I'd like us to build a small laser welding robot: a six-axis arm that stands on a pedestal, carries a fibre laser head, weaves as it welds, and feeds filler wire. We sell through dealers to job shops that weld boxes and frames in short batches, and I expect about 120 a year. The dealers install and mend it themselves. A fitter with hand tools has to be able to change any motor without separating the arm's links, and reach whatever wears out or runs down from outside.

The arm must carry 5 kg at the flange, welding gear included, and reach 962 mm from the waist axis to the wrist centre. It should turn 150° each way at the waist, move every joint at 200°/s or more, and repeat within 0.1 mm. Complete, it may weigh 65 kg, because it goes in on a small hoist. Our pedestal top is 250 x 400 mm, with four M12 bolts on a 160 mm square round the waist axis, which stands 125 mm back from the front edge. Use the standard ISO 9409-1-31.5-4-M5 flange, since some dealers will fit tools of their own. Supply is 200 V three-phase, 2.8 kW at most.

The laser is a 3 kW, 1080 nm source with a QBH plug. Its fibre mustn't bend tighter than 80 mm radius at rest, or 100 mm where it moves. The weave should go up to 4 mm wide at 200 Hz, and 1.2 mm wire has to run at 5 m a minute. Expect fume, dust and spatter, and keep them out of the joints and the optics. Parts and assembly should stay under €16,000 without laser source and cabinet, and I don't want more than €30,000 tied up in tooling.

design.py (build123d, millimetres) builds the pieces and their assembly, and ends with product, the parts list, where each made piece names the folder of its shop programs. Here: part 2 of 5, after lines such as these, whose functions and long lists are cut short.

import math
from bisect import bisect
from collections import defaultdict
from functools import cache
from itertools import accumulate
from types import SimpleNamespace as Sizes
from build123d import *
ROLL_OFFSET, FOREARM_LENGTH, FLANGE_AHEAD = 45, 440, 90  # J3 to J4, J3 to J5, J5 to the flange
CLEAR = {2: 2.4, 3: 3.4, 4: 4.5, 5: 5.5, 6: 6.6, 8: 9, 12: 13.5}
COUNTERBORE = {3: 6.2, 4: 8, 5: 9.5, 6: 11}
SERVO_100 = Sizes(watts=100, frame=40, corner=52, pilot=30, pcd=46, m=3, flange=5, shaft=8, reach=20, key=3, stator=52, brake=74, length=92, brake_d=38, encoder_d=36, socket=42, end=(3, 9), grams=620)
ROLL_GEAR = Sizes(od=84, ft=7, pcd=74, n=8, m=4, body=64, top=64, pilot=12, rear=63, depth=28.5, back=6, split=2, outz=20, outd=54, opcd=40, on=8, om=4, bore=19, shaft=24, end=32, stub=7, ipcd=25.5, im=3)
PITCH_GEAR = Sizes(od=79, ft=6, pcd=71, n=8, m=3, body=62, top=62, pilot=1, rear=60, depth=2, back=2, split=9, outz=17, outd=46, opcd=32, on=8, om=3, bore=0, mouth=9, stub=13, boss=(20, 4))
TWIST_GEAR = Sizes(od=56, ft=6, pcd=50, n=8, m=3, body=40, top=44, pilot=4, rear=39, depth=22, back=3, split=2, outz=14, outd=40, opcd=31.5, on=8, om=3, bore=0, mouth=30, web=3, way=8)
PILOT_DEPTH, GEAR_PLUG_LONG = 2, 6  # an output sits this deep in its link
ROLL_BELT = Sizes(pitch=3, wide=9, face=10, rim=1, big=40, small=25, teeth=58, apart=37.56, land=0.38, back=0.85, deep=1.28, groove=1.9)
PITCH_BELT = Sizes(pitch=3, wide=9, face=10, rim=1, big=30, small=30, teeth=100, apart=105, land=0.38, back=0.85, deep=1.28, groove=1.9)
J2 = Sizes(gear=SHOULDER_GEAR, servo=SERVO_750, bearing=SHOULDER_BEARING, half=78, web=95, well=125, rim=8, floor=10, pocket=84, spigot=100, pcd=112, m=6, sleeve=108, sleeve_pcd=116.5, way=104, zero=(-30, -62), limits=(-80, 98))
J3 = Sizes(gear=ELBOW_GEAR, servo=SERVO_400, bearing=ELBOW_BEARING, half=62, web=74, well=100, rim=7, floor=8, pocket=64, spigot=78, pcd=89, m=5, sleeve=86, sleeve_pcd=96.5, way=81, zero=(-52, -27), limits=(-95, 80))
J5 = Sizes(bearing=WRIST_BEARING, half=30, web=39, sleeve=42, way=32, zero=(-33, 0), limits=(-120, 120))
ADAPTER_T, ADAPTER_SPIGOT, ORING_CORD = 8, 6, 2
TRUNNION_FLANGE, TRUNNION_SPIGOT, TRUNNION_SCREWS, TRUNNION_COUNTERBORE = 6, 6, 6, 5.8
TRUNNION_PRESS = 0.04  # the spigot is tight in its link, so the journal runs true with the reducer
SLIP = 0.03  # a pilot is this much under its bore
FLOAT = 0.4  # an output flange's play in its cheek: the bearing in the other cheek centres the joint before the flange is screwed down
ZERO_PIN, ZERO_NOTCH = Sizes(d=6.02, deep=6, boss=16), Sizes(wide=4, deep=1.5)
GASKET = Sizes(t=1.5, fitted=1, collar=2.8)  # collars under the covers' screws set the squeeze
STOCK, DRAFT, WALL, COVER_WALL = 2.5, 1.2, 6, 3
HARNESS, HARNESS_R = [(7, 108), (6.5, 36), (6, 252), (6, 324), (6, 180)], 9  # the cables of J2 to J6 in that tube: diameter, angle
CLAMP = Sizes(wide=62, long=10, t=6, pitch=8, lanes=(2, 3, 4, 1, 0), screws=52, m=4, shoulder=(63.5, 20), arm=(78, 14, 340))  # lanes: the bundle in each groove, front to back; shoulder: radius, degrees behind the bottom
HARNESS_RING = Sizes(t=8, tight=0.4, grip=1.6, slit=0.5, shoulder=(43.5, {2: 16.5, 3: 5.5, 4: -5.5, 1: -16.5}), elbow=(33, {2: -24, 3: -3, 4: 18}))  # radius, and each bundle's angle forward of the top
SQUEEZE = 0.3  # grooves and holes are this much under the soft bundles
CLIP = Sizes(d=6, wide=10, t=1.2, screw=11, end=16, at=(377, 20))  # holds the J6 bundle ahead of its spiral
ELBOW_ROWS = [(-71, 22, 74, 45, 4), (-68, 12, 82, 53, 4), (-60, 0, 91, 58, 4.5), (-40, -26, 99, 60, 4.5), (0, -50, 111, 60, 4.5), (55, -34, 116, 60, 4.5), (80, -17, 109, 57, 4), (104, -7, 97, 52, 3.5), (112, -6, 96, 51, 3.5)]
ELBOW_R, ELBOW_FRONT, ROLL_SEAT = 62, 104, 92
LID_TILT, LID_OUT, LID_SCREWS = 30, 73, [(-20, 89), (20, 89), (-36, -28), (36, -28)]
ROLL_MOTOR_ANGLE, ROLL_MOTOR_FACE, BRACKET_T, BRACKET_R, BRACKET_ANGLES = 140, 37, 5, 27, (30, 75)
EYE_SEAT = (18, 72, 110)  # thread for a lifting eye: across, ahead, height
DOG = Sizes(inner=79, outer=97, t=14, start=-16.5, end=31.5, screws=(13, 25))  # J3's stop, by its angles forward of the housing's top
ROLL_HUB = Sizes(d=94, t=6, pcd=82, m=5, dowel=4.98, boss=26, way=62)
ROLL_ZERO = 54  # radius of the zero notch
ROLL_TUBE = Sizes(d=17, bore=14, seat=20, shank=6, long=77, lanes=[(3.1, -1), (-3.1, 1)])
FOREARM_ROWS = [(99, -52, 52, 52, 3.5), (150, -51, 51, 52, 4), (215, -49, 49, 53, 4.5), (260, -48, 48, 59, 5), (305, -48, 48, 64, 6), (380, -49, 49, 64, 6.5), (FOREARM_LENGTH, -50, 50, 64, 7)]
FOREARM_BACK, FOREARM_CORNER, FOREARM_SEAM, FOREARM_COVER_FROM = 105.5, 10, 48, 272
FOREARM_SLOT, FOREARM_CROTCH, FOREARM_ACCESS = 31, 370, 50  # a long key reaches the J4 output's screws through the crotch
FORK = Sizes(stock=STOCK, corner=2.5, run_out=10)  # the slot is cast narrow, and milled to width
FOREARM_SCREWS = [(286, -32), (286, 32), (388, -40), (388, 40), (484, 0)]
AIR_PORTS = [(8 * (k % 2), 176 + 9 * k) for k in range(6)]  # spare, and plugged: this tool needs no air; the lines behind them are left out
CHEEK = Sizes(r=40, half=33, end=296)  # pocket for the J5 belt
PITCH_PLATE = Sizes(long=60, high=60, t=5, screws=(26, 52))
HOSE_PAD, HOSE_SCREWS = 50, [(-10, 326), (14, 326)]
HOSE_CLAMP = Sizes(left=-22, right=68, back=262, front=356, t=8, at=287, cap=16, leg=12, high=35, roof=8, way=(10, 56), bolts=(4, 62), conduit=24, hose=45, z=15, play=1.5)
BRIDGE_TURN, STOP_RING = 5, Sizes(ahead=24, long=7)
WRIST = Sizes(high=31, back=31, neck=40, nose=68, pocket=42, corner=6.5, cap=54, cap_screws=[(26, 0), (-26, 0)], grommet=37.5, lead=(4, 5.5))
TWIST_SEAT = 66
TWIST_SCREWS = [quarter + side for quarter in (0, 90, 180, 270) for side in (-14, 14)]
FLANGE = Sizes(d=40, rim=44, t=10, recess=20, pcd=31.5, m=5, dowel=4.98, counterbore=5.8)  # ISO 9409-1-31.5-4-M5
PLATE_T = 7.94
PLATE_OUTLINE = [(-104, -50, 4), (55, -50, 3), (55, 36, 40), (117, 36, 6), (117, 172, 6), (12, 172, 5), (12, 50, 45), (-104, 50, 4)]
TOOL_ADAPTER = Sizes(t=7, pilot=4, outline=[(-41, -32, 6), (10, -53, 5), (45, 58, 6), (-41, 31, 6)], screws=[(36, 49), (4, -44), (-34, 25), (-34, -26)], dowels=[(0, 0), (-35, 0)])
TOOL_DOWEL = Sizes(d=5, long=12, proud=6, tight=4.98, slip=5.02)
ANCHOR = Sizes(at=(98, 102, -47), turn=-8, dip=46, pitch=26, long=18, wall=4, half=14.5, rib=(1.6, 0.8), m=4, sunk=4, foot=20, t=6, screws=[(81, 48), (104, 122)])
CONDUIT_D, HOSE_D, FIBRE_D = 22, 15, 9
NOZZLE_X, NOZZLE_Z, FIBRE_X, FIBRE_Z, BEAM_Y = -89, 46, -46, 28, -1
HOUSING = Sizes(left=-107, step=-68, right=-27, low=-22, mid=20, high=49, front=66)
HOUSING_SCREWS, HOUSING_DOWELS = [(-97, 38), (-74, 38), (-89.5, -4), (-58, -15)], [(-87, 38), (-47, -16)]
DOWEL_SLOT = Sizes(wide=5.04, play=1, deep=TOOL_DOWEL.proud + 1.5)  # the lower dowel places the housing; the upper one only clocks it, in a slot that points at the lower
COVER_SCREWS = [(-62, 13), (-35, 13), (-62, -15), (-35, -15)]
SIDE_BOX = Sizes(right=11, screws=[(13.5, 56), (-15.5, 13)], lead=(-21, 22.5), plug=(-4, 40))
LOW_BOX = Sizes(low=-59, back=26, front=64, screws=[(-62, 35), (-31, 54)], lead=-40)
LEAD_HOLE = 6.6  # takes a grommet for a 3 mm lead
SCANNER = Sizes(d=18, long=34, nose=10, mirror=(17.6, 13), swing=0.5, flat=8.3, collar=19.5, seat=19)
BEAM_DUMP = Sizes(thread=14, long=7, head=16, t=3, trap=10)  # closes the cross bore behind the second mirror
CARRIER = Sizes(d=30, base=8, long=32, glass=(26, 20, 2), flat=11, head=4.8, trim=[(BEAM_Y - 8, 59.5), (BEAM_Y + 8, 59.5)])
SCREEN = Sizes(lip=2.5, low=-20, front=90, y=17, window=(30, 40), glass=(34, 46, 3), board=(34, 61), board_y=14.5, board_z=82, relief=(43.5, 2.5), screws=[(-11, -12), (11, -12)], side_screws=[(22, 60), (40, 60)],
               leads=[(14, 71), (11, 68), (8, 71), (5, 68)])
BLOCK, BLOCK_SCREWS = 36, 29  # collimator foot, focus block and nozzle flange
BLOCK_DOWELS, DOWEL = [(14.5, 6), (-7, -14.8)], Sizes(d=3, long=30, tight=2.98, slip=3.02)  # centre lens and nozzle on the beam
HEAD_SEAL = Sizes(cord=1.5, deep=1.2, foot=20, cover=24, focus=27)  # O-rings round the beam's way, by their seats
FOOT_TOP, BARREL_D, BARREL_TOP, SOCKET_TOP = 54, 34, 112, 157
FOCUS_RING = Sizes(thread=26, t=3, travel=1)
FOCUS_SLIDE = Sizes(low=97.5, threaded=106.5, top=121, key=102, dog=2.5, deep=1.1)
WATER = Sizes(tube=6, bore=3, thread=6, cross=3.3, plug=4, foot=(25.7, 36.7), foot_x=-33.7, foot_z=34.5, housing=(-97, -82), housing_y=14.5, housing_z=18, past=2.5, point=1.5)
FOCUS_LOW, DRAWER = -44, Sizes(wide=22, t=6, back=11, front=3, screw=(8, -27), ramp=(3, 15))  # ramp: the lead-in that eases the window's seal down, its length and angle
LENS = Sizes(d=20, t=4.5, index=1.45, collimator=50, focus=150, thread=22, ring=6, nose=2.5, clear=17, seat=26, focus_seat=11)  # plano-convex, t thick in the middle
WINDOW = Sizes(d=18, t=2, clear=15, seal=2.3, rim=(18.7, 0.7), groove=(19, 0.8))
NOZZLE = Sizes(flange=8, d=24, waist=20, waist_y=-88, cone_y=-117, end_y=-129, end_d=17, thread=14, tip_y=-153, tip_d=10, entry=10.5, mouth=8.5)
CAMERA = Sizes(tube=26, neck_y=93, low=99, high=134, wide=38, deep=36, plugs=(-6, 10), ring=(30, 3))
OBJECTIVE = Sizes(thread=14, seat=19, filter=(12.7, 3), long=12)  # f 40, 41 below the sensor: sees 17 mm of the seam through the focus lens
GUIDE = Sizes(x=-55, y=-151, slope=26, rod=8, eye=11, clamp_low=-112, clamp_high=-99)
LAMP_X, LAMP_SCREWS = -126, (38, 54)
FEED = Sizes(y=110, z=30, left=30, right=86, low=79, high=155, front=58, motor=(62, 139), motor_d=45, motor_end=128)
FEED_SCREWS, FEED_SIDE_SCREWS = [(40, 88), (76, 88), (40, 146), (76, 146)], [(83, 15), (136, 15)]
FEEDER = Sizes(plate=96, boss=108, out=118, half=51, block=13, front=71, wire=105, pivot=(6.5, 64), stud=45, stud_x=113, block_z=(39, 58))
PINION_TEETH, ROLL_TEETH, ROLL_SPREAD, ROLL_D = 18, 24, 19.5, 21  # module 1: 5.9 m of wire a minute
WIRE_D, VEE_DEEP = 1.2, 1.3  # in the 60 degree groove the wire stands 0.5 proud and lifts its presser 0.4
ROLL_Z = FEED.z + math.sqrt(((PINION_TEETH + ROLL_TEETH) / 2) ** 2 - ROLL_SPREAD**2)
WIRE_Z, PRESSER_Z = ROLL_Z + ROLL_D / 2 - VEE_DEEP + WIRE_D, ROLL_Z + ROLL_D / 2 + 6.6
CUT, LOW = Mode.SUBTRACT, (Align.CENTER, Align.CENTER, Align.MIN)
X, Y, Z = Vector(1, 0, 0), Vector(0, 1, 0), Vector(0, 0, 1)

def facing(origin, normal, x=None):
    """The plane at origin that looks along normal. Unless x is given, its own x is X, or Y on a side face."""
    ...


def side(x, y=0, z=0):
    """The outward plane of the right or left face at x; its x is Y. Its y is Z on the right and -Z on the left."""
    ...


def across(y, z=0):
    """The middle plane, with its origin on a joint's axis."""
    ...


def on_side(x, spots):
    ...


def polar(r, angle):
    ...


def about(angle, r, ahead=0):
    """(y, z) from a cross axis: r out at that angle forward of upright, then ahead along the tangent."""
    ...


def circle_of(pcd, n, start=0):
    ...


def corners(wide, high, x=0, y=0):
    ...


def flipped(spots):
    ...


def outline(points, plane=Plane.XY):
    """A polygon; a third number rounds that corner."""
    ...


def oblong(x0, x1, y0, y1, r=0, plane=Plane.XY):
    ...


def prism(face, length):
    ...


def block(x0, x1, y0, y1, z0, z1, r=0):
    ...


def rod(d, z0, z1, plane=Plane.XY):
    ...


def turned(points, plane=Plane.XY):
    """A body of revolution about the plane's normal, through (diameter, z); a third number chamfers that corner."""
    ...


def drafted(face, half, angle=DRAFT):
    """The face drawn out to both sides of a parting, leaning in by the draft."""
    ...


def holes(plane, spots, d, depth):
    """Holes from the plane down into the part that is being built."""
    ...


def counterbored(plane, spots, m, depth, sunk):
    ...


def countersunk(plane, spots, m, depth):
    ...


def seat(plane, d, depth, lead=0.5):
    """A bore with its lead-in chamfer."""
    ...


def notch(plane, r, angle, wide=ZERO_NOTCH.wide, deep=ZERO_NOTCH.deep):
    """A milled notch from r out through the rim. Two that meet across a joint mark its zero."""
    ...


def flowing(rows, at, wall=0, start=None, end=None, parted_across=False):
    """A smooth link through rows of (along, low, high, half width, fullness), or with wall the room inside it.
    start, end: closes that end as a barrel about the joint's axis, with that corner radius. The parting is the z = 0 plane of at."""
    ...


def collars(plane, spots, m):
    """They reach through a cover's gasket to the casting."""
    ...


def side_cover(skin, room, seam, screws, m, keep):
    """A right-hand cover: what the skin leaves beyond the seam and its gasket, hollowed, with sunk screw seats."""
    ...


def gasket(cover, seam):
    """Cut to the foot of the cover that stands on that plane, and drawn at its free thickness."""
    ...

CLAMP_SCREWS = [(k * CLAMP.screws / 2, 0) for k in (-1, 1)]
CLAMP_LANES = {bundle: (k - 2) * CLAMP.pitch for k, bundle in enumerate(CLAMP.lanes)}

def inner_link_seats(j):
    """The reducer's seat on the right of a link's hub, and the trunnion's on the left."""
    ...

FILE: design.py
# ================================================================ parts of the J2 and J3 joints
def output_flange(j):
    """Ties a reducer's output, whose face is z = 0, to the outer link's cheek."""
    g, web = j.gear, j.web - j.half
    rim = j.well - 1
    with BuildPart() as flange:
        add(turned([(30, 0), (g.outd + SLIP, 0), (g.outd + SLIP, -PILOT_DEPTH, 0.5), (j.spigot - FLOAT, -PILOT_DEPTH, 0.8), (j.spigot - FLOAT, web), (rim, web, 0.5), (rim, web + j.rim, 0.5),
                    (j.pocket, web + j.rim, 0.5), (j.pocket, j.floor), (30, j.floor, 0.5)]))
        holes(Plane.XY.offset(j.floor), circle_of(g.opcd, g.on), CLEAR[g.om], j.floor)
        holes(Plane.XY.offset(web + j.rim), circle_of(j.pcd, 8), CLEAR[j.m], j.rim)
    return flange.part


def motor_adapter(j):
    """The servo bears on z = 0; the spigot with its O-ring enters the reducer."""
    g, s, t = j.gear, j.servo, ADAPTER_T
    spigot, groove = g.mouth - SLIP, g.mouth - 1.6 * ORING_CORD
    with BuildPart() as adapter:
        add(turned([(s.pilot, 0, 0.5), (g.rear - 1, 0, 0.5), (g.rear - 1, t, 0.5), (spigot, t), (spigot, t + 1.2), (groove, t + 1.2), (groove, t + 3.85), (spigot, t + 3.85), (spigot, t + ADAPTER_SPIGOT, 0.8),
                    (s.shaft + 14, t + ADAPTER_SPIGOT, 0.5), (s.shaft + 14, 3.5), (s.pilot, 3.5)]))
        holes(Plane.XY.offset(t), circle_of(s.pcd, 4, 45), s.m, t)
        holes(Plane.XY.offset(t), circle_of(s.pcd, 4), CLEAR[4], t)
    return adapter.part


def trunnion(j, collar, high, spigot):
    """A hollow journal for the harness; z = 0 lies on the inner link's left face."""
    b = j.bearing
    groove, journal = high + 1 + b.wide, b.d + 0.01
    shoulder = [(collar, high, 0.4), (b.d + 3, high)] if collar > b.d + 3 else []
    return turned([(j.way, -TRUNNION_SPIGOT, 0.8), (spigot, -TRUNNION_SPIGOT, 0.6), (spigot, 0), (collar, 0), *shoulder, (b.d + 3, high + 1), (journal, high + 1), (journal, groove), (b.groove, groove),
                   (b.groove, groove + b.clip + 0.15), (journal, groove + b.clip + 0.15), (journal, groove + b.clip + b.land, 0.8), (j.way, groove + b.clip + b.land, 1)])


def bolted_trunnion(j):
    """Its wall is closed all round, so the sealed bearing shuts the joint's gap off from the servo's room."""
    spots = circle_of(j.sleeve_pcd, TRUNNION_SCREWS)
    with BuildPart() as journal:
        add(trunnion(j, j.bearing.od - 1, TRUNNION_FLANGE, j.sleeve + TRUNNION_PRESS))
        holes(Plane.XY.offset(TRUNNION_FLANGE), spots, CLEAR[3], TRUNNION_FLANGE)
        holes(Plane.XY.offset(TRUNNION_FLANGE + 1), spots, TRUNNION_COUNTERBORE, 4.3)
    return journal.part


def make_shoulder_output_flange():
    return output_flange(J2)


def make_elbow_output_flange():
    return output_flange(J3)


def make_shoulder_motor_adapter():
    return motor_adapter(J2)


def make_elbow_motor_adapter():
    return motor_adapter(J3)


def make_shoulder_trunnion():
    return bolted_trunnion(J2)


def make_elbow_trunnion():
    return bolted_trunnion(J3)


def harness_ring_at(j):
    """Its left face, 2 short of the end of the servo's brake."""
    return j.half - j.gear.outz - j.gear.depth - ADAPTER_T - j.servo.brake + 2


def harness_ring(j, r, angles):
    """Fills the trunnion round the brake. The bundles are laid in through its slits, which the trunnion presses shut."""
    h = HARNESS_RING
    with BuildPart() as rubber:
        with BuildSketch():
            Circle((j.way + h.tight) / 2)
            Circle((j.servo.brake_d - h.grip) / 2, mode=CUT)
            for bundle, angle in angles.items():
                with PolarLocations(r, 1, 90 + angle):
                    Circle((HARNESS[bundle][0] - SQUEEZE) / 2, mode=CUT)
                    Rectangle(j.way / 2, h.slit, align=(Align.MIN, Align.CENTER), mode=CUT)
        extrude(amount=h.t)
    return rubber.part


def make_shoulder_harness_ring():
    return harness_ring(J2, *HARNESS_RING.shoulder)


def make_elbow_harness_ring():
    return harness_ring(J3, *HARNESS_RING.elbow)


def make_harness_clamp():
    """One of two like halves; they meet on z = 0, and the grooves' mouths are flared."""
    c = CLAMP
    with BuildPart() as half:
        add(block(-c.wide / 2, c.wide / 2, -c.long / 2, c.long / 2, -c.t, 0, 3))
        for bundle, x in CLAMP_LANES.items():
            for k in (-1, 1):
                seat(facing((x, k * c.long / 2, 0), Y * k), HARNESS[bundle][0] - SQUEEZE, c.long / 2, 0.6)
        holes(Plane.XY, CLAMP_SCREWS, CLEAR[c.m], c.t)
    return half.part


def make_wrist_trunnion():
    with BuildPart() as journal:
        add(trunnion(J5, J5.bearing.d + 5, 2, J5.sleeve + 0.08))
    return journal.part


# ================================================================ elbow housing: J3 at the origin, the forearm toward -y
LID_PLANE = Plane(Vector(0, *polar(LID_OUT, 90 - LID_TILT)), x_dir=-X, z_dir=Vector(0, *polar(1, 90 - LID_TILT)))
ROLL_MOTOR = polar(ROLL_BELT.apart, ROLL_MOTOR_ANGLE)


def roll_plane(ahead):
    return facing((0, -ahead, ROLL_OFFSET), -Y)


@cache
def elbow_skin(wall=0):
    rows = [(r[0] + wall * (r[0] < -50) * (-r[0] - 50) / 21, *r[1:]) for r in ELBOW_ROWS]
    return flowing(rows, Plane((0, 0, 0), x_dir=-Y, z_dir=-X), wall, parted_across=True)


def lid_bosses(low, high, d):
    return [rod(d, low, high, LID_PLANE.shift_origin(LID_PLANE.from_local_coords(spot))) for spot in LID_SCREWS]


DOG_SCREWS = [about(a, (DOG.inner + DOG.outer) / 2) for a in DOG.screws]


def dog_pad(d, x):
    with BuildSketch(Plane.YZ.offset(x)) as pad:
        SlotArc(Edge.make_line(*DOG_SCREWS), d)
    return pad.sketch.face()


@cache
def elbow_outside():
    front, back, raw = -ELBOW_FRONT - 3.5, -ELBOW_ROWS[0][0] - 0.1, LID_PLANE.offset(3.5).origin
    under_lid = lambda y: (y, raw.Z + (raw.Y - y) * math.tan(math.radians(LID_TILT)))
    with BuildPart() as elbow:
        add(elbow_skin().intersect(drafted(outline([(front, -90), (back, -90), under_lid(back), under_lid(front)], Plane.YZ), 70)))
        add(turned([(0, -J3.half - STOCK), (2 * ELBOW_R - 2.6, -J3.half - STOCK), (2 * ELBOW_R, 0), (2 * ELBOW_R - 2.6, J3.half + STOCK), (0, J3.half + STOCK)], Plane.YZ))
        add(Solid.extrude_taper(dog_pad(18, 50), X * (J3.half + STOCK - 50), DRAFT))
        add(turned([(0, -J3.half - STOCK), (ZERO_PIN.boss - 4, -J3.half - STOCK), (ZERO_PIN.boss - 1, 0), (0, 0)], across(*J3.zero)))  # pad for the zero hole
    return elbow.part


@cache
def elbow_cores():
    g, r = J3.gear, ROLL_GEAR
    s = J3.half - g.outz + STOCK
    solid = [block(-70, 70, -130, -ROLL_SEAT + 13, -70, 130), rod(2 * ELBOW_R - 5, 30, 70, Plane.YZ), rod(J3.bearing.od + 2, -70, -50, Plane.YZ), rod(ZERO_PIN.boss - 4, -70, -50, across(*J3.zero)), *lid_bosses(-11, 2, 11)]
    solid += [rod(18, -14, 10, Plane((EYE_SEAT[0], -EYE_SEAT[1], EYE_SEAT[2]))), Solid.extrude(dog_pad(14, 43), X * 20)]
    with BuildPart() as core:
        add(elbow_skin(WALL).cut(*solid))
        add(turned([(0, -92), (J3.sleeve - 2 * STOCK - 2, -92), (J3.sleeve - 2 * STOCK, -49), (106, -46), (110, 0), (108, 26), (g.body - 2 * STOCK, 29), (g.body - 2 * STOCK, s),
                    (g.od + 2 - 2 * STOCK, s), (g.od - 2 * STOCK, 92), (0, 92)], Plane.YZ))
        add(turned([(0, 60), (r.body + 4, 60), (r.body + 4, ROLL_SEAT - 16), (r.body - 2 * STOCK, ROLL_SEAT - 12), (r.body - 2 * STOCK, ROLL_SEAT + STOCK), (r.od + 2 - 2 * STOCK, ROLL_SEAT + STOCK),
                    (r.od + 2 - 2 * STOCK, ELBOW_FRONT + 28), (0, ELBOW_FRONT + 33)], roll_plane(0)))
    return core.part.solids()


def make_elbow_housing():
    r = ROLL_GEAR
    with BuildPart() as elbow:
        add(elbow_outside())
        add(elbow_cores(), mode=CUT)
        add([block(x * J3.half, x * 80, -80, 80, -80, 110) for x in (-1, 1)] + [block(-70, 70, -130, -ELBOW_FRONT, -70, 130), LID_PLANE * block(-70, 70, -60, 130, 0, 30)], mode=CUT)
        inner_link_seats(J3)
        seat(roll_plane(ELBOW_FRONT), r.od + 2, ELBOW_FRONT - ROLL_SEAT)
        seat(roll_plane(ROLL_SEAT), r.body, 17)
        holes(roll_plane(ROLL_SEAT), circle_of(r.pcd, r.n, 22.5), r.m, 11.5)
        notch(roll_plane(ELBOW_FRONT), ROLL_ZERO, 225)
        holes(side(J3.half), DOG_SCREWS, 6, 14)
        holes(LID_PLANE, LID_SCREWS, 3, 9)
        eye = Plane((EYE_SEAT[0], -EYE_SEAT[1], EYE_SEAT[2]))
        holes(eye.offset(8), [(0, 0)], 14, 8)
        holes(eye, [(0, 0)], 6, 16)
    return elbow.part


def make_elbow_lid():
    with BuildPart() as lid:
        add(elbow_skin().intersect(LID_PLANE * block(-70, 70, -60, 130, GASKET.fitted, 90)))
        add(elbow_skin(COVER_WALL).cut(*lid_bosses(-1, 60, 9.5)), mode=CUT)
        add(collars(LID_PLANE, LID_SCREWS, 3))
        counterbored(LID_PLANE.offset(60), LID_SCREWS, 3, 61, 57)
    return lid.part


def make_elbow_gasket():
    return gasket(make_elbow_lid(), LID_PLANE)


def make_elbow_stop_dog():
    """Rides over the rim of the lower arm's right cheek, between the two lugs there."""
    d = DOG
    with BuildPart() as dog:
        with BuildSketch():
            Circle(d.outer)
            Circle(d.inner, mode=CUT)
            add(outline([(0, 0), about(d.start, 2 * d.outer), about(d.end, 2 * d.outer)]), mode=Mode.INTERSECT)
        extrude(amount=d.t)
        counterbored(Plane.XY.offset(d.t), DOG_SCREWS, 6, d.t, d.t - 6)
    return dog.part


def make_roll_motor_bracket():
    s, high = SERVO_100, ROLL_SEAT - ROLL_GEAR.depth - ROLL_MOTOR_FACE
    with BuildPart() as bracket:
        with BuildSketch() as plate:
            with Locations(ROLL_MOTOR):
                RectangleRounded(s.frame + 1, s.frame + 1, 4)
            SlotArc(Edge.make_circle(BRACKET_R, start_angle=BRACKET_ANGLES[0], end_angle=ROLL_MOTOR_ANGLE - 15), 12)
            offset(amount=3.5)
            offset(amount=-3.5)
        extrude(amount=BRACKET_T)
        with BuildSketch():
            SlotArc(Edge.make_circle(BRACKET_R, start_angle=BRACKET_ANGLES[0], end_angle=BRACKET_ANGLES[1]), 9)
        extrude(amount=high)
        holes(Plane((*ROLL_MOTOR, BRACKET_T)), [(0, 0)], s.pilot, BRACKET_T)
        holes(Plane((*ROLL_MOTOR, BRACKET_T)), circle_of(s.pcd, 4, 45), s.m, BRACKET_T)
        holes(Plane.XY.offset(high), [polar(BRACKET_R, a) for a in BRACKET_ANGLES], 4.8, high)  # wide, to tension the belt
    return bracket.part


HUB_SCREWS, HUB_DOWEL = circle_of(ROLL_HUB.pcd, 8, 22.5), (0, ROLL_HUB.pcd / 2)


def make_roll_hub():
    """A flange between the J4 output, whose face is z = 0, and the forearm."""
    g, h = ROLL_GEAR, ROLL_HUB
    with BuildPart() as hub:
        add(turned([(ROLL_TUBE.seat, 0), (g.outd + SLIP, 0), (g.outd + SLIP, -PILOT_DEPTH, 0.5), (h.d - SLIP, -PILOT_DEPTH, 0.5), (h.d - SLIP, h.t, 0.8), (ROLL_TUBE.seat, h.t, 0.5)]))
        top = Plane.XY.offset(h.t)
        holes(top, output_spots(g), CLEAR[g.om], h.t)
        holes(top, HUB_SCREWS, CLEAR[h.m], h.t + PILOT_DEPTH)
        holes(top, [HUB_DOWEL], h.dowel + 0.04, h.t + PILOT_DEPTH)
    return hub.part


# ================================================================ forearm: on the J4 axis, y as for the elbow housing
ROLL_FACE = ROLL_SEAT + ROLL_GEAR.outz
PITCH_MOTOR = FOREARM_LENGTH - PITCH_BELT.apart
FOREARM_SPOTS = [(-a, z) for a, z in FOREARM_SCREWS]
FOREARM_CLIP = facing((-J5.web - STOCK, -CLIP.at[0], CLIP.at[1]), -X, -Z)


@cache
def forearm_skin(wall=0):
    return flowing(FOREARM_ROWS, Plane((0, 0, 0), x_dir=-Y, z_dir=Z), wall, end=FOREARM_CORNER)


@cache
def forearm_outside():
    raw, step = FOREARM_SEAM + 3.5, -FOREARM_COVER_FROM - 3.5
    plan = [(80, -FOREARM_BACK + 3.5), (80, step), (raw, step), (raw, -520)]
    with BuildPart() as forearm:
        add(forearm_skin().intersect(drafted(outline(plan + [(-x, y) for x, y in plan[::-1]]), 60)))
        add(drafted(oblong(FORK.stock - FOREARM_SLOT, FOREARM_SLOT - FORK.stock, -560, -FOREARM_CROTCH, FORK.corner), 60, -DRAFT), mode=CUT)
        add(prism(oblong(-20, 24, -HOSE_CLAMP.front + 4, -HOSE_CLAMP.back - 4, 6, Plane.XY.offset(44)), HOSE_PAD + 2 - 44))
    return forearm.part


def cheek_pocket(x0, x1, stock=0):
    with BuildPart() as pocket:
        with BuildSketch(Plane.YZ.offset(x0)):
            with Locations((-FOREARM_LENGTH, 0)):
                Circle(CHEEK.r - stock)
            add(oblong(-FOREARM_LENGTH - 7, -CHEEK.end - stock, stock - CHEEK.half, CHEEK.half - stock, 7))
        extrude(amount=x1 - x0)
    return pocket.part.solid()


@cache
def forearm_cores():
    h, hub, ahead = ROLL_HUB, ROLL_FACE + ROLL_HUB.t - STOCK, facing((0, 0, 0), -Y)
    solid = [block(-70, 70, -ROLL_FACE - h.boss, -80, -70, 70), block(-70, 70, -520, -FOREARM_CROTCH + WALL + 1, -70, 70), block(-20, 24, -HOSE_SCREWS[0][1] - 8, -HOSE_SCREWS[0][1] + 8, 36, 70, 4)]
    solid += [block(x * 31, x * 70, -400, -FOREARM_COVER_FROM + 8, -70, 70, 6) for x in (-1, 1)]
    with BuildPart() as prints:
        add([cheek_pocket(x * (J5.web + STOCK), x * 80, STOCK) for x in (-1, 1)])
        add(prism(oblong(-PITCH_MOTOR - 23, -PITCH_MOTOR + 34, -22, 22, 5, Plane.YZ.offset(-50)), 100))  # the J5 motor lies across here
        add(turned([(0, -50), (J5.bearing.od - 2 * STOCK, -50), (J5.bearing.od - 2 * STOCK, 0), (PITCH_GEAR.top - 2 * STOCK, 0), (PITCH_GEAR.top - 2 * STOCK, 50), (0, 50)], across(-FOREARM_LENGTH)))
        add(drafted(oblong(-72, 72, -520, -200), 60), mode=Mode.INTERSECT)
    with BuildPart() as core:
        add(forearm_skin(WALL).cut(*solid))
        add(prints.part)
        add(turned([(0, 66), (h.d - 2 * STOCK, 72), (h.d - 2 * STOCK, hub), (h.way, hub), (h.way, ROLL_FACE + h.boss + 4), (0, ROLL_FACE + h.boss + 4)], ahead))
        add(turned([(0, FOREARM_CROTCH - 20), (FOREARM_ACCESS, FOREARM_CROTCH - 20), (FOREARM_ACCESS, FOREARM_CROTCH + 18), (0, FOREARM_CROTCH + 21)], ahead))
    return core.part.solids()

def make_forearm():
    g, wrist = PITCH_GEAR, -FOREARM_LENGTH
    with BuildPart() as forearm:
        add(forearm_outside())
        add(forearm_cores(), mode=CUT)
        add([block(-70, 70, -FOREARM_BACK, -80, -70, 70), block(-40, 40, -380, -250, HOSE_PAD, 60)], mode=CUT)
        add([block(x * FOREARM_SEAM, x * 80, -520, -FOREARM_COVER_FROM, -70, 70) for x in (-1, 1)], mode=CUT)
        add(block(-FOREARM_SLOT, FOREARM_SLOT, -560, -FOREARM_CROTCH - FORK.stock, -60, 60, FORK.run_out), mode=CUT)
        back, hub = facing((0, -FOREARM_BACK, 0), Y), facing((0, -ROLL_FACE - ROLL_HUB.t, 0), Y)
        seat(back, ROLL_HUB.d, ROLL_FACE + ROLL_HUB.t - FOREARM_BACK)
        holes(hub, HUB_SCREWS, ROLL_HUB.m, 15.5)
        holes(hub, flipped([HUB_DOWEL]), ROLL_HUB.dowel, 9)
        notch(back, ROLL_ZERO, -225)
        add(cheek_pocket(J5.web, 60), mode=CUT)
        seat(side(J5.web, wrist), g.top, J5.web - FOREARM_SLOT + 1)
        holes(side(J5.web, wrist), circle_of(g.pcd, g.n, 22.5), g.m, 9)
        holes(side(J5.web, -PITCH_MOTOR), corners(*PITCH_PLATE.screws), 3, 9)
        left = side(-J5.web - STOCK, wrist)
        seat(left, J5.bearing.seat, J5.web + STOCK - FOREARM_SLOT + 1)
        holes(left, flipped([J5.zero]), ZERO_PIN.d, J5.web + STOCK - FOREARM_SLOT)
        holes(FOREARM_CLIP, [(CLIP.screw, 0)], 4, 8)
        for x in (-FOREARM_SEAM, FOREARM_SEAM):
            holes(side(x), on_side(x, FOREARM_SPOTS), 3, 8.5)
        holes(Plane.XY.offset(52), [(x, -a) for x, a in AIR_PORTS], 5, 12)
        holes(Plane.XY.offset(HOSE_PAD), [(x, -a) for x, a in HOSE_SCREWS], 6, 16)
    return forearm.part


def make_forearm_cover():
    room = forearm_skin(COVER_WALL - 0.5).intersect(block(0, 80, -520, -FOREARM_COVER_FROM - 3.5, -70, 70)).solid()
    return side_cover(forearm_skin(), room, FOREARM_SEAM, FOREARM_SPOTS, 3, block(FOREARM_SEAM, 80, -520, -FOREARM_COVER_FROM - 0.5, -70, 70))


def make_forearm_gasket():
    return gasket(make_forearm_cover(), side(FOREARM_SEAM))


def make_pitch_motor_plate():
    p, s = PITCH_PLATE, SERVO_100
    with BuildPart() as plate:
        add(block(-p.long / 2 + 6, p.long / 2 - 6, -p.high / 2, p.high / 2, 0, p.t, 4))
        seat(facing((0, 0, 0), -Z), s.pilot, p.t)
        holes(Plane.XY.offset(p.t), circle_of(s.pcd, 4, 45), s.m, p.t)
        with BuildSketch():
            with Locations(*corners(*p.screws)):
                SlotOverall(6.5, CLEAR[3])  # tensions the belt
        extrude(amount=p.t, mode=CUT)
    return plate.part


BRIDGE_SEAT = Pos(HOSE_CLAMP.bolts[0], -HOSE_CLAMP.at, HOSE_CLAMP.t) * Rot(0, 0, BRIDGE_TURN) * Pos(-HOSE_CLAMP.bolts[0], 0, 0)


def make_hose_bracket():
    c = HOSE_CLAMP
    with BuildPart() as bracket:
        add(block(c.left, c.right, -c.front, -c.back, 0, c.t, 4))
        add(block(c.left, c.way[0], -c.front, -c.front + 12, 0, c.t + 6, 4))  # kerb that keeps the conduit to the right of the wrist
        holes(Plane.XY.offset(c.t), [(x, -a) for x, a in HOSE_SCREWS], CLEAR[6], c.t)
        holes(Plane(BRIDGE_SEAT), [(x, 0) for x in c.bolts], 5, c.t)
    return bracket.part


def make_hose_bridge():
    c = HOSE_CLAMP
    with BuildPart() as bridge:
        add(block(c.way[0] - c.leg, c.way[1] + c.leg, -c.cap / 2, c.cap / 2, 0, c.high + c.roof, 4))
        add(block(*c.way, -c.cap, c.cap, 0, c.high), mode=CUT)
        holes(Plane.XY.offset(c.high + c.roof), [(x, 0) for x in c.bolts], CLEAR[5], c.high + c.roof)
    return bridge.part


# ================================================================ wrist: J5 along x at the origin, the flange toward -y
def make_wrist_body():
    w, g, t = WRIST, PITCH_GEAR, TWIST_GEAR
    with BuildPart() as wrist:
        add(prism(oblong(-J5.half, J5.half, -w.high, w.high, 7, facing((0, -w.neck, 0), Y)), w.neck + w.back))
        add(rod(2 * J5.half - 0.4, w.neck, w.nose, facing((0, 0, 0), -Y)))
        add(prism(oblong(-w.pocket / 2, w.pocket / 2, -w.pocket / 2, w.pocket / 2, w.corner, facing((0, -w.nose, 0), Y)), w.nose + w.back), mode=CUT)
        seat(facing((0, -w.nose, 0), -Y), t.od, w.nose - TWIST_SEAT)
        holes(facing((0, -TWIST_SEAT, 0), -Y), [polar(t.pcd / 2, a) for a in TWIST_SCREWS], t.m, 9)
        seat(side(J5.half), g.outd + FLOAT, PILOT_DEPTH)
        seat(side(J5.half - PILOT_DEPTH), g.boss[0], J5.half - PILOT_DEPTH)  # centres the reducer's output, in line with the trunnion
        counterbored(facing((w.pocket / 2 - 4, 0, 0), -X), circle_of(g.opcd, g.on), g.om, 12, 7.3)
        seat(side(-J5.half), J5.sleeve, 16)
        holes(side(-J5.half), flipped([J5.zero]), ZERO_PIN.d, ZERO_PIN.deep)
        notch(facing((0, -w.nose, 0), -Y), t.od / 2 - 3, 90)
        holes(facing((0, w.back, 0), Y), w.cap_screws, 3, 8)
    return wrist.part


def make_wrist_cap():
    w = WRIST
    with BuildPart() as cap:
        add(block(-J5.half, J5.half, -w.high, w.high, 0, 3, 7))
        add(block(-22.5, 22.5, -22.5, 22.5, 0, w.cap - w.back, 12))
        fillet(cap.faces().sort_by(Axis.Z)[-1].edges(), 4)
        add(block(-20, 20, -20, 20, 0, w.cap - w.back - COVER_WALL, 10), mode=CUT)
        holes(Plane.XY.offset(3), w.cap_screws, CLEAR[3], 3)
    return cap.part


FLANGE_SCREWS = circle_of(TWIST_GEAR.opcd, TWIST_GEAR.on, 22.5)
FLANGE_DOWEL = polar(FLANGE.pcd / 2, 90)


def make_tool_flange():  # ISO 9409-1-31.5-4-M5
    f, top = FLANGE, Plane.XY.offset(FLANGE.t)
    with BuildPart() as flange:
        add(turned([(TWIST_GEAR.outd + SLIP, 0), (TWIST_GEAR.outd + SLIP, -PILOT_DEPTH, 0.4), (f.rim, -PILOT_DEPTH, 0.4), (f.rim, 4, 0.5), (f.d - 0.02, 4), (f.d - 0.02, f.t, 0.4), (f.recess, f.t, 0.5), (f.recess, 4), (12, 4), (12, 0)]))
        holes(top, circle_of(f.pcd, 4, 45), f.m, f.t)
        holes(top, [FLANGE_DOWEL], f.dowel, f.t)
        holes(top, FLANGE_SCREWS, CLEAR[3], f.t)
        holes(top, FLANGE_SCREWS, f.counterbore, 3.5)
        notch(Plane.XY.offset(4), f.d / 2 + 0.5, 90)
    return flange.part


# ================================================================ tool plate and welding head, drawn from the plate's back on the flange's axis
NOZZLE_SCREWS = corners(BLOCK_SCREWS, BLOCK_SCREWS, NOZZLE_X, NOZZLE_Z)
FOOT_SCREWS = corners(BLOCK_SCREWS, BLOCK_SCREWS, FIBRE_X, FIBRE_Z)
NOZZLE_DOWELS, DOWEL_PROUD = [(NOZZLE_X + x, NOZZLE_Z + z) for x, z in BLOCK_DOWELS], (DOWEL.long - HOUSING.low + FOCUS_LOW) / 2


def upper(y, x=0, z=0):
    """A plane of the tool that looks up; its y is -Z."""
    return facing((x, y, z), Y)


def lower(y, x=0, z=0):
    """A plane of the tool that looks down; its y is Z."""
    return facing((x, y, z), -Y)


def make_tool_adapter():
    """It stays on the flange (ISO 9409-1-31.5-4-M5), which bears on z = 0."""
    a = TOOL_ADAPTER
    top = Plane.XY.offset(a.t)
    with BuildPart() as adapter:
        extrude(outline(a.outline), amount=a.t)
        add(rod(FLANGE.recess - SLIP, -a.pilot, 0))
        countersunk(top, circle_of(FLANGE.pcd, 4, 45), FLANGE.m, a.t)
        holes(top, [FLANGE_DOWEL], TOOL_DOWEL.slip, a.t)
        holes(top, a.dowels, TOOL_DOWEL.tight, a.t + a.pilot)
        holes(top, a.screws, CLEAR[4], a.t)
    return adapter.part


def make_tool_plate():
    with BuildPart() as plate:
        extrude(outline(PLATE_OUTLINE), amount=PLATE_T)
        top = Plane.XY.offset(PLATE_T)
        holes(top, TOOL_ADAPTER.screws + ANCHOR.screws, 4, PLATE_T)
        holes(top, TOOL_ADAPTER.dowels, TOOL_DOWEL.slip, PLATE_T)
        holes(top, HOUSING_DOWELS, TOOL_DOWEL.tight, PLATE_T)
        holes(top, HOUSING_SCREWS, CLEAR[5], PLATE_T)
        holes(top, FEED_SCREWS, CLEAR[4], PLATE_T)
    return plate.part


ANCHOR_POST = Pos(ANCHOR.at) * Rot(0, 0, ANCHOR.turn)
ANCHOR_CLAMP = ANCHOR_POST * Rot(0, -ANCHOR.dip, 0) * Plane((0, 0, 0), x_dir=-Z, z_dir=-X).location  # z runs down the conduit, x toward the hose, y into the cap
ANCHOR_BOLT = facing(((CONDUIT_D - HOSE_D) / 4 + ANCHOR.pitch / 2, ANCHOR.half, 0), Y)


def anchor_jaw():
    """Half of the twin clamp."""
    a, low, high = ANCHOR, -CONDUIT_D / 2 - ANCHOR.wall, ANCHOR.pitch + HOSE_D / 2 + ANCHOR.wall
    with BuildPart() as jaw:
        extrude(outline([(low, 0), (high, 0), (high, a.half, 10), (low, a.half, 10)]), amount=a.long / 2, both=True)
        for k in (-1, 1):
            seat(facing((0, 0, k * a.long / 2), Z * k), CONDUIT_D - SQUEEZE, (a.long - a.rib[0]) / 2, 1.5)
            seat(facing((a.pitch, 0, k * a.long / 2), Z * k), HOSE_D - SQUEEZE, a.long / 2, 1.5)
        add(rod(CONDUIT_D - 2 * a.rib[1], -a.long, a.long), mode=CUT)
        holes(ANCHOR_BOLT, [(0, 0)], CLEAR[a.m], a.half)
    return jaw.part


def make_anchor_cap():
    with BuildPart() as cap:
        add(anchor_jaw())
        holes(ANCHOR_BOLT, [(0, 0)], COUNTERBORE[ANCHOR.m], ANCHOR.sunk)
    return cap.part


def make_anchor_bracket():
    a, jaw = ANCHOR, ANCHOR_CLAMP * Rot(180, 0, 0)
    with BuildPart() as bracket:
        add(ANCHOR_POST * block(-17, -2, 0, a.half, 3, -a.at[2], 3))
        add(jaw * block(-CONDUIT_D / 2 - 1, a.pitch, -1, a.half + 1, -a.long, a.long), mode=CUT)
        add(jaw * anchor_jaw())
        with BuildSketch():
            SlotArc(Edge.make_line(*a.screws), a.foot)
        extrude(amount=-a.t)
        holes(Plane.XY, a.screws, CLEAR[4], a.t)
        add(jaw * (ANCHOR_BOLT * hexagon(7.3, -a.sunk, 0)), mode=CUT)  # holds the nut
    return bracket.part


def make_mirror_housing():
    h, front = HOUSING, Plane.XY.offset(HOUSING.front)
    with BuildPart() as housing:
        extrude(outline([(h.left, h.low), (h.right, h.low), (h.right, h.mid), (h.step, h.mid), (h.step, h.high), (h.left, h.high)], Plane.XY.offset(PLATE_T)), amount=h.front - PLATE_T)
        # the beam's way: down from the fibre, forward, across, and down to the nozzle
        holes(upper(h.mid, FIBRE_X, FIBRE_Z), [(0, 0)], 16, h.mid - BEAM_Y)
        holes(front, [(FIBRE_X, BEAM_Y)], 20, h.front - FIBRE_Z + 10)
        holes(front, [(NOZZLE_X, BEAM_Y)], CARRIER.d, CARRIER.long + 0.1)
        holes(facing((h.right, BEAM_Y, NOZZLE_Z), X), [(0, 0)], 13, h.right - NOZZLE_X)
        holes(lower(h.low, NOZZLE_X, NOZZLE_Z), [(0, 0)], 16, BEAM_Y - h.low)
        holes(facing((h.right, BEAM_Y, NOZZLE_Z), X), [(0, 0)], BEAM_DUMP.thread, BEAM_DUMP.long + 1.5)  # M14 x 1 for the bore plug
        holes(upper(h.high, NOZZLE_X, NOZZLE_Z), [(0, 0)], 14, h.high - BEAM_Y)
        holes(upper(h.high, NOZZLE_X, NOZZLE_Z), [(0, 0)], 20, 11)  # M20 x 1 for the camera tube
        holes(facing((h.right, BEAM_Y, FIBRE_Z), X), [(0, 0)], SCANNER.d, h.right - FIBRE_X)
        holes(lower(h.low, FIBRE_X, NOZZLE_Z), [(0, 0)], SCANNER.d, BEAM_Y - h.low)
        holes(lower(h.low, FIBRE_X, NOZZLE_Z), [(0, 0)], SCANNER.collar + 0.5, BEAM_Y - h.low - SCANNER.seat)
        holes(front, [(FIBRE_X, BEAM_Y)], HEAD_SEAL.cover, HEAD_SEAL.deep)
        holes(lower(h.low), NOZZLE_DOWELS, DOWEL.slip, DOWEL_PROUD + 1.5)
        clocks, locates = HOUSING_DOWELS
        holes(facing((0, 0, PLATE_T), -Z), flipped([locates]), TOOL_DOWEL.slip, DOWEL_SLOT.deep)
        with BuildSketch(facing((*clocks, PLATE_T), Z, Vector(locates) - Vector(clocks))):
            SlotCenterToCenter(DOWEL_SLOT.play, DOWEL_SLOT.wide)
        extrude(amount=DOWEL_SLOT.deep, mode=CUT)
        # cooling water: up from one port, across, and down to the other
        ports, cross = [(x, WATER.housing_z) for x in WATER.housing], side(h.left, WATER.housing_y, WATER.housing_z)
        deep = WATER.housing_y - h.low + WATER.past
        add([turned([(0, 0), (WATER.thread - 1, 0), (WATER.thread - 1, -deep), (0, -deep - WATER.point)], lower(h.low, *port)) for port in ports], mode=CUT)
        holes(lower(h.low), ports, WATER.thread, 7.5)
        holes(cross, [(0, 0)], WATER.cross, WATER.housing[1] - h.left)
        holes(cross, [(0, 0)], WATER.plug, 6.5)
        # threads
        holes(facing((0, 0, PLATE_T), -Z), flipped(HOUSING_SCREWS), 5, 12)
        holes(front, COVER_SCREWS, 3, 8)
        holes(front, [(FIBRE_X, h.low + 6)], 4, h.front - NOZZLE_Z)
        holes(upper(h.mid), flipped(FOOT_SCREWS), 3, 9)
        holes(lower(h.low), NOZZLE_SCREWS + LOW_BOX.screws, 3, 8.5)
        holes(lower(h.low), [(h.right - 5, FIBRE_Z)], 4, BEAM_Y - h.low)
        holes(facing((h.right, 0, 0), X), SIDE_BOX.screws, 3, 8.5)
        holes(side(h.left), on_side(-1, SCREEN.side_screws + CARRIER.trim), 3, 8)
    return housing.part


def make_bore_plug():
    """A beam dump: light that comes back past the second mirror ends in its black cone, and the heat goes through the thread into the cooled housing. Its head bears on z = 0."""
    b = BEAM_DUMP
    with BuildPart() as plug:
        add(turned([(0, -1), (b.trap, -4), (b.trap, -b.long), (b.thread, -b.long, 0.7), (b.thread, -2), (b.thread - 1.4, -2), (b.thread - 1.4, 0), (b.head, 0), (b.head, b.t, 0.4), (0, b.t)]))
        add(block(-b.head, b.head, -1, 1, b.t - 1.5, b.t), mode=CUT)
    return plug.part


def make_mirror_carrier():
    """Two set screws on its flat clock the mirror, and turn it against each other to centre the beam in the nozzle."""
    c = CARRIER
    with BuildPart() as carrier:
        add(turned([(0, 0), (c.d - SLIP, 0, 0.4), (c.d - SLIP, -c.long, 0.5), (0, -c.long)]))
        add(block(-c.d, c.d, -c.d, c.glass[2], -c.long, -c.base), mode=CUT)
        add(Rot(0, 0, 135) * block(c.flat, c.d, -c.d, c.d, -c.long, -c.head), mode=CUT)
        holes(facing((0, 0, NOZZLE_Z - HOUSING.front), Vector(1, 1, 0), Z).offset(c.d), [(0, 0)], 12, 2 * c.d)  # the camera looks through
    return carrier.part


def make_front_cover():
    h = HOUSING
    with BuildPart() as cover:
        add(block(h.step + 0.3, SIDE_BOX.right, h.low, h.mid, h.front, h.front + 4.76, 1.5))
        countersunk(Plane.XY.offset(h.front + 4.76), COVER_SCREWS, 3, 4.76)
    return cover.part


def make_side_scanner_box():
    h, right, clear = HOUSING, facing((SIDE_BOX.right, 0, 0), X), SCANNER.collar / 2 + 0.75
    with BuildPart() as box:
        add(prism(oblong(h.low, h.mid, PLATE_T + 0.5, h.front - 0.1, 1.5, Plane.YZ.offset(h.right)), SIDE_BOX.right - h.right))
        room = [(h.low + 3, FIBRE_Z - clear), (h.mid - 5.5, FIBRE_Z - clear), (h.mid - 5.5, FIBRE_Z + 14), (BEAM_Y + 9, FIBRE_Z + 22), (BEAM_Y + 9, h.front - 3), (h.low + 3, h.front - 3)]
        add(prism(outline([(*corner, 5) for corner in room], Plane.YZ.offset(h.right)), 33), mode=CUT)
        counterbored(right, SIDE_BOX.screws, 3, SIDE_BOX.right - h.right, SIDE_BOX.right - h.right - 19)
        holes(upper(h.mid, *SIDE_BOX.lead), [(0, 0)], LEAD_HOLE, 10)
        holes(right, [SIDE_BOX.plug], 3, 5)
    return box.part


def make_low_scanner_box():
    h, b, clear = HOUSING, LOW_BOX, SCANNER.d / 2 + 1.5
    with BuildPart() as box:
        add(prism(oblong(h.step, h.right + 1, b.back, b.front, 1.5, lower(h.low)), h.low - b.low))
        add(prism(oblong(FIBRE_X - clear, FIBRE_X + clear, NOZZLE_Z - 14, NOZZLE_Z + clear, 5, lower(h.low)), 26), mode=CUT)
        counterbored(lower(b.low), b.screws, 3, h.low - b.low, h.low - b.low - 19)
        holes(lower(b.low), [(GUIDE.x, NOZZLE_Z)], 6, 9.5)
        holes(facing((FIBRE_X, b.lead, b.back), -Z), [(0, 0)], LEAD_HOLE, NOZZLE_Z - b.back)
    return box.part


def make_screen_housing():
    h, s = HOUSING, SCREEN
    with BuildPart() as housing:
        add(block(h.left - s.lip, h.step, s.low, h.high, h.front - 11, s.front, 2))
        add(block(h.left, 0, -30, 60, 0, h.front), mode=CUT)
        add(block(NOZZLE_X - 18, NOZZLE_X + 18, s.board_y - 32, s.board_y + 32, h.front, s.board_z, 3.3), mode=CUT)
        add(block(NOZZLE_X - 18, NOZZLE_X + 18, s.y - 24, s.y + 24, h.front, s.front - 2, 3.3), mode=CUT)
        add(block(NOZZLE_X - 18, NOZZLE_X + 18, s.y, s.relief[0], h.front, s.board_z + s.relief[1], 3.3), mode=CUT)  # clears the plugs' solder pins
        add(block(NOZZLE_X - s.window[0] / 2, NOZZLE_X + s.window[0] / 2, s.y - s.window[1] / 2, s.y + s.window[1] / 2, h.front, s.front, 3.3), mode=CUT)
        add(block(NOZZLE_X + 2, NOZZLE_X + 16, h.high - 6, h.high + 1, h.front, h.front + 7), mode=CUT)  # notch for the leads
        holes(facing((NOZZLE_X, 0, s.board_z), -Z), flipped(s.screws), 2, 5.5)
        holes(side(h.left - s.lip), on_side(-1, s.side_screws + CARRIER.trim), CLEAR[3], s.lip)
    return housing.part


def make_wobble_board():
    with BuildPart() as board:
        add(block(-SCREEN.board[0] / 2, SCREEN.board[0] / 2, -SCREEN.board[1] / 2, SCREEN.board[1] / 2, 0, 1.6, 2))
        holes(Plane.XY.offset(1.6), [(x, y - SCREEN.board_y) for x, y in SCREEN.screws], 2.2, 1.6)
    return board.part


def make_collimator_foot():
    h, top, half, w = HOUSING, upper(FOOT_TOP, FIBRE_X, FIBRE_Z), BLOCK / 2 + 1, WATER
    with BuildPart() as foot:
        add(prism(oblong(-half, half, -half, half, 1.5, upper(h.mid, FIBRE_X, FIBRE_Z)), FOOT_TOP - h.mid))
        add(turned([(2 * half, 0), (3 * half, 0), (3 * half, -half / 2)], top), mode=CUT)  # a cone takes off the corners, and arches each side
        holes(top, [(0, 0)], 16, FOOT_TOP - h.mid)
        holes(top, [(0, 0)], 24, 9.6)  # M24 x 1 for the barrel
        holes(lower(h.mid, FIBRE_X, FIBRE_Z), [(0, 0)], HEAD_SEAL.foot, HEAD_SEAL.deep)
        counterbored(top, corners(BLOCK_SCREWS, BLOCK_SCREWS), 3, FOOT_TOP - h.mid, FOOT_TOP - h.mid - 19)
        holes(facing((FIBRE_X + half, 0, w.foot_z), X), [(y, 0) for y in w.foot], w.thread, 8.5)  # cooling water, out and in
        holes(lower(h.mid, w.foot_x, w.foot_z), [(0, 0)], w.cross, w.foot[1] - h.mid + 1)
        holes(lower(h.mid, w.foot_x, w.foot_z), [(0, 0)], w.plug, 5)
    return foot.part


BARREL_LONG = BARREL_TOP - FOOT_TOP - FOCUS_RING.t - FOCUS_RING.travel
BARREL_SEAT, BARREL_GUIDE = BARREL_TOP - FOOT_TOP - LENS.seat, FOCUS_SLIDE.low - FOOT_TOP - FOCUS_RING.travel - 0.5  # where the lens lies, and where the slide's bore starts


def lens_held(focal):
    """A lens's thickness where seat and ring bear on it."""
    r = (LENS.index - 1) * focal
    return LENS.t - r + math.sqrt(r * r - LENS.clear**2 / 4)


def make_collimator_barrel():
    long, d, guide, lens = BARREL_LONG, BARREL_D, FOCUS_RING.thread + 0.01, BARREL_SEAT
    with BuildPart() as barrel:
        add(turned([(LENS.clear, -7, 0.3), (24, -7, 0.7), (24, -2), (22.4, -2), (22.4, 0), (d, 0, 0.5), (d, long, 0.5), (guide, long, 0.3), (guide, BARREL_GUIDE), (LENS.thread, BARREL_GUIDE), (LENS.thread, lens + 2.5),
                    (LENS.d + 0.1, lens + 2.5), (LENS.d + 0.1, lens), (LENS.clear, lens)]))  # threads M24 and M22 x 1
        holes(facing((0, d / 2, FOCUS_SLIDE.key - FOOT_TOP), Y), [(0, 0)], 4, d / 2)  # for the dog screw, at the back
    return barrel.part


def make_focus_slide():
    """Its z runs up from its lower end. Focus ring and fibre socket share its thread, M26 x 1; the closed keyway limits its travel."""
    s, d = FOCUS_SLIDE, FOCUS_RING.thread
    with BuildPart() as slide:
        add(turned([(LENS.clear, 0), (d - 0.02, 0, 0.4), (d - 0.02, s.threaded - s.low - 1), (d, s.threaded - s.low), (d, s.top - s.low, 0.7), (LENS.clear, s.top - s.low, 0.3)]))
        with BuildSketch(facing((0, d / 2 - s.deep, s.key - s.low), Y, Z)):
            SlotCenterToCenter(2 * FOCUS_RING.travel, s.dog + 0.05)
        extrude(amount=2 * s.deep, mode=CUT)
    return slide.part


def make_focus_ring():
    f = FOCUS_RING
    with BuildPart() as nut:
        add(turned([(f.thread, 0), (BARREL_D, 0, 0.4), (BARREL_D, f.t, 0.4), (f.thread, f.t)]))  # M26 x 1, knurled outside
    return nut.part


def make_lens_ring():
    """Its plain nose reaches the lens below the end of the thread."""
    with BuildPart() as ring:
        add(turned([(LENS.clear, 0), (LENS.d - 0.1, 0, 0.2), (LENS.d - 0.1, LENS.nose), (LENS.thread, LENS.nose, 0.5), (LENS.thread, LENS.ring, 0.5), (LENS.clear, LENS.ring)]))
        add(block(-15, 15, -1.25, 1.25, LENS.ring - 1, LENS.ring), mode=CUT)
    return ring.part


CAMERA_MOUNT = CAMERA.low - HOUSING.high


def make_camera_tube():
    long, d, o, top = CAMERA.neck_y - HOUSING.high, CAMERA.tube, OBJECTIVE, CAMERA_MOUNT + 4.5
    grooves = [p for z in (12, 17, 22, 29) for p in ((d, z), (d - 1, z), (d - 1, z + 1.1), (d, z + 1.1))]
    cell = o.seat + o.filter[1] + o.long
    with BuildPart() as tube:
        add(turned([(11, -8, 0.3), (20, -8, 0.7), (20, -2), (18.4, -2), (18.4, 0), (d + 3, 0, 0.4), (d + 3, 4), (d, 8), *grooves, (d, long, 0.3), (23.8, long), (23.8, long + 1.5), (25.4, long + 1.5),
                    (25.4, top, 0.5), (18, top, 0.3), (18, cell), (o.thread, cell), (o.thread, o.seat + 5), (o.thread - 1, o.seat + 5), (o.thread - 1, o.seat), (11, o.seat)]))  # M20 x 1 below, C-mount above, M14 x 1 inside
    return tube.part


def make_focus_block():
    h, top = HOUSING, upper(HOUSING.low, NOZZLE_X, NOZZLE_Z)
    ramp = facing((NOZZLE_X, FOCUS_LOW + DRAWER.t, NOZZLE_Z + BLOCK / 2 - DRAWER.ramp[0]), (0, *polar(1, 180 - DRAWER.ramp[1])))
    with BuildPart() as focus:
        add(prism(oblong(-BLOCK / 2, BLOCK / 2, -BLOCK / 2, BLOCK / 2, 1, lower(h.low, NOZZLE_X, NOZZLE_Z)), h.low - FOCUS_LOW))
        for d, depth in ((WINDOW.clear, h.low - FOCUS_LOW), (LENS.d + 0.1, LENS.focus_seat), (LENS.thread, 8), (HEAD_SEAL.focus, HEAD_SEAL.deep)):  # M22 x 1 for the ring
            holes(top, [(0, 0)], d, depth)
        add(prism(oblong(-DRAWER.wide / 2, DRAWER.wide / 2, -DRAWER.back - 1, 30, 3.5, lower(FOCUS_LOW + DRAWER.t, NOZZLE_X, NOZZLE_Z)), DRAWER.t), mode=CUT)
        add(prism(oblong(-DRAWER.wide / 2, DRAWER.wide / 2, 0, 2 * DRAWER.ramp[0], 0, ramp), DRAWER.t), mode=CUT)
        holes(top, corners(BLOCK_SCREWS, BLOCK_SCREWS), CLEAR[3], h.low - FOCUS_LOW)
        holes(top, flipped(BLOCK_DOWELS), DOWEL.tight, h.low - FOCUS_LOW)
        holes(Plane.XY.offset(NOZZLE_Z + BLOCK / 2), [(NOZZLE_X + DRAWER.screw[0], DRAWER.screw[1])], 3, 7)
        holes(side(NOZZLE_X - BLOCK / 2), on_side(-1, [(-28, z) for z in LAMP_SCREWS]), 3, 7)
    return focus.part


WINDOW_LIP = FOCUS_LOW + DRAWER.t - WINDOW.seal - WINDOW.t


def make_window_drawer():
    d, w, front, lip = DRAWER, WINDOW, NOZZLE_Z + BLOCK / 2, upper(WINDOW_LIP, NOZZLE_X, NOZZLE_Z)
    with BuildPart() as drawer:
        add(prism(oblong(-d.wide / 2 + 0.1, d.wide / 2 - 0.1, -d.back - 0.5, BLOCK / 2, 0, lower(FOCUS_LOW + d.t - 0.1, NOZZLE_X, NOZZLE_Z)), d.t - 0.2))
        fillet(drawer.edges().filter_by(Axis.Y).group_by(Axis.Z)[0], 4)
        add(block(NOZZLE_X - BLOCK / 2, NOZZLE_X + BLOCK / 2, FOCUS_LOW + 0.1, HOUSING.low - 0.5, front, front + d.front))
        holes(lower(FOCUS_LOW + 0.1, NOZZLE_X, front - 3.5), [(k * d.wide / 2, 0) for k in (-1, 1)], 7, d.t)  # reliefs for the cutter
        add([rod(w.clear, -d.t, 0, lip), rod(w.d, 0, d.t, lip), rod(w.groove[0], w.t, w.t + w.groove[1], lip)], mode=CUT)
        holes(Plane.XY.offset(front + d.front), [(NOZZLE_X + d.screw[0], d.screw[1])], CLEAR[3], d.front)
    return drawer.part


def make_nozzle_tube():
    """Its z runs down from the focus block."""
    n = NOZZLE
    end = FOCUS_LOW - n.end_y
    with BuildPart() as tube:
        add(turned([(16, 0, 0.3), (49, 0), (49, n.flange), (n.d, n.flange), (n.d, n.flange + 6), (n.waist, FOCUS_LOW - n.waist_y), (n.waist - 0.05, FOCUS_LOW - n.waist_y + 1), (n.waist - 0.05, FOCUS_LOW - n.cone_y),
                    (n.end_d, end), (n.thread, end), (n.thread, end - 9), (n.thread - 1, end - 9), (n.thread - 1, end - 17.1), (16, end - 18)]))  # M14 x 1 for the tip
        add(block(-BLOCK / 2, BLOCK / 2, -BLOCK / 2, BLOCK / 2, 0, end, 3), mode=Mode.INTERSECT)
        holes(Plane.XY.offset(n.flange), corners(BLOCK_SCREWS, BLOCK_SCREWS), CLEAR[3], n.flange)
        holes(Plane.XY.offset(n.flange), BLOCK_DOWELS, DOWEL.slip, n.flange)
        holes(side(-BLOCK / 2, 0, n.flange / 2), [(0, 0)], 5, BLOCK / 2)  # shielding gas
    return tube.part


def make_nozzle_tip():
    n, long = NOZZLE, NOZZLE.end_y - NOZZLE.tip_y
    with BuildPart() as tip:
        add(turned([(n.entry, -6.5), (n.thread, -6.5, 0.7), (n.thread, -2), (n.thread - 1.4, -2), (n.thread - 1.4, 0), (n.end_d - 0.5, 0), (n.end_d - 0.5, 2), (n.tip_d, long), (n.mouth, long), (n.mouth, long - 8)]))
    return tip.part


def make_guide_clamp():
    g, top = GUIDE, upper(GUIDE.clamp_high)
    with BuildPart() as clamp:
        add(prism(outline([(NOZZLE_X - 21, NOZZLE_Z - 8, 2), (NOZZLE_X - 9, NOZZLE_Z - 13, 5), (NOZZLE_X + 9, NOZZLE_Z - 13, 5), (g.x + 9, NOZZLE_Z - 8, 2), (g.x + 9, NOZZLE_Z + 8, 2),
                           (NOZZLE_X + 9, NOZZLE_Z + 13, 5), (NOZZLE_X - 9, NOZZLE_Z + 13, 5), (NOZZLE_X - 21, NOZZLE_Z + 8, 2)], lower(g.clamp_high)), g.clamp_high - g.clamp_low))
        holes(top, [(NOZZLE_X, -NOZZLE_Z)], NOZZLE.waist, 20)
        holes(top, [(g.x, -NOZZLE_Z)], g.rod, 20)
        middle = (g.clamp_low + g.clamp_high) / 2
        holes(side(NOZZLE_X - 21, middle, NOZZLE_Z), [(0, 0)], 4, 15)
        holes(facing((g.x + 9, middle, NOZZLE_Z), X), [(0, 0)], 4, 9)
    return clamp.part


GUIDE_WAY = Vector(*polar(1, GUIDE.slope))


def make_guide_rod():
    """Its z runs down from the low scanner box."""
    eye, d = LOW_BOX.low - GUIDE.y, GUIDE.rod - 0.06
    with BuildPart() as post:
        add(turned([(0, -7), (6, -7, 0.7), (6, -2), (4.4, -2), (4.4, 0), (d, 0), (d, eye - 11.5), (GUIDE.eye, eye - 10), (GUIDE.eye, eye + 7, 0.6), (0, eye + 7)]))  # M6
        holes(facing((0, 0, eye), (GUIDE_WAY.X, 0, -GUIDE_WAY.Y), Y).offset(10), [(0, 0)], 4.1, 20)
        holes(facing((0, 0, eye + 7), Z), [(0, 0)], 3, 7)
    return post.part


def make_lamp_bracket():
    left = NOZZLE_X - BLOCK / 2
    with BuildPart() as bracket:
        add(prism(oblong(LAMP_X - 8, left, NOZZLE_Z - 13, NOZZLE_Z + 13, 1.5, lower(-23)), 10))
        holes(upper(-23), [(LAMP_X, -NOZZLE_Z)], 8, 10)  # M8 for the gooseneck
        counterbored(side(LAMP_X - 8), on_side(-1, [(-28, z) for z in LAMP_SCREWS]), 3, left - LAMP_X + 8, left - LAMP_X + 8 - 15)
    return bracket.part


# ================================================================ wire feeder
ROLL_SPOTS = [(FEED.y + k * ROLL_SPREAD, ROLL_Z) for k in (-1, 1)]
PIVOT_SPOTS = [(FEED.y + k * FEEDER.pivot[0], FEEDER.pivot[1]) for k in (-1, 1)]

def make_feeder_body():
    f, root, t = FEEDER, Plane.YZ.offset(FEED.right), FEEDER.plate - FEED.right
    with BuildPart() as body:
        add(prism(oblong(FEED.y - f.half, FEED.y + f.half, PLATE_T + 1, f.front, 4, root), t))
        for k in (-1, 1):  # wire guides
            add(prism(oblong(*sorted((FEED.y + k * f.half, FEED.y + k * (f.half - f.block))), *f.block_z, 1.5, root), f.out - FEED.right))
        add(prism(oblong(FEED.y - 12, FEED.y + 12, f.front - 13, f.front, 2, root), f.boss - FEED.right))
        face = Plane.YZ.offset(f.plate)
        holes(face, [(FEED.y, FEED.z)], 16, t)
        holes(face, FEED_SIDE_SCREWS, CLEAR[4], t)
        holes(face, ROLL_SPOTS, 5, t)
        holes(Plane.YZ.offset(f.boss), PIVOT_SPOTS, 5, f.boss - FEED.right)
        holes(upper(FEED.y + f.half, f.wire, WIRE_Z), [(0, 0)], 6, f.block)
        holes(lower(FEED.y - f.half, f.wire, WIRE_Z), [(0, 0)], 6, f.block)
        holes(Plane.XY.offset(f.block_z[1]), [(f.stud_x, FEED.y + k * f.stud) for k in (-1, 1)], 4, f.block_z[1] - f.block_z[0])
    return body.part


def make_pressure_arm():
    """Its pivot is the z axis; x runs along the wire, y away from it."""
    f, t = FEEDER, 9.8
    presser, stud = (ROLL_SPREAD - f.pivot[0], PRESSER_Z - f.pivot[1]), f.stud - f.pivot[0]
    with BuildPart() as arm:
        extrude(outline([(-5.5, 5.5, 4), (-5.5, -6, 4), (presser[0] - 5, presser[1] - 5, 3), (presser[0] + 5, presser[1] - 5, 3), (presser[0] + 12, -6, 5), (stud + 6, -6, 2), (stud + 6, 2, 2), (stud - 10, 2, 5), (12, 5.5, 5)]), amount=t / 2, both=True)
        holes(Plane.XY.offset(t / 2), [(0, 0)], 6.03, t)
        holes(Plane.XY.offset(t / 2), [presser], 4, t)
        holes(upper(2, stud), [(0, 0)], 5.2, 8)
    return arm.part


def spur_gear(teeth, z0, z1, backlash=0.1):
    """Module 1, 20 degrees; a tooth lies on x."""
    pitch, base = teeth / 2, teeth / 2 * math.cos(math.radians(20))
    involute = lambda r: math.tan(math.acos(min(base / r, 1))) - math.acos(min(base / r, 1))
    half = lambda r: math.degrees((math.pi / 2 - backlash) / 2 / pitch + involute(pitch) - involute(r))
    root, foot, tip, edges = pitch - 1.25, max(base, pitch - 1.25), pitch + 1, []
    for k in range(teeth):
        a, b = k * 360 / teeth, (k + 1) * 360 / teeth
        for way in (-1, 1):
            edges.append(Edge.make_three_point_arc(*[polar(r, a + way * half(r)) for r in (foot, (foot + tip) / 2, tip)]))
            if foot > root:
                edges.append(Edge.make_line(polar(root, a + way * half(foot)), polar(foot, a + way * half(foot))))
        edges.append(Edge.make_three_point_arc(polar(tip, a - half(tip)), polar(tip, a), polar(tip, a + half(tip))))
        edges.append(Edge.make_three_point_arc(polar(root, a + half(foot)), polar(root, (a + b) / 2), polar(root, b - half(foot))))
    return Solid.extrude(Plane.XY.offset(z0) * Face(Wire(edges)), Z * (z1 - z0))


GEAR_WIDE, ROLL_LONG, VEE_AT = 5.4, 11.8, FEEDER.wire - FEEDER.plate - 0.1


def make_feed_roll():
    half = VEE_DEEP * math.tan(math.radians(30))
    with BuildPart() as roll:
        add(spur_gear(ROLL_TEETH, 0, GEAR_WIDE))
        add(turned([(0, 1), (ROLL_D, 1), (ROLL_D, VEE_AT - half), (ROLL_D - 2 * VEE_DEEP, VEE_AT), (ROLL_D, VEE_AT + half), (ROLL_D, ROLL_LONG, 0.3), (0, ROLL_LONG)]))
        holes(Plane.XY.offset(ROLL_LONG), [(0, 0)], 6.03, ROLL_LONG)
    return roll.part
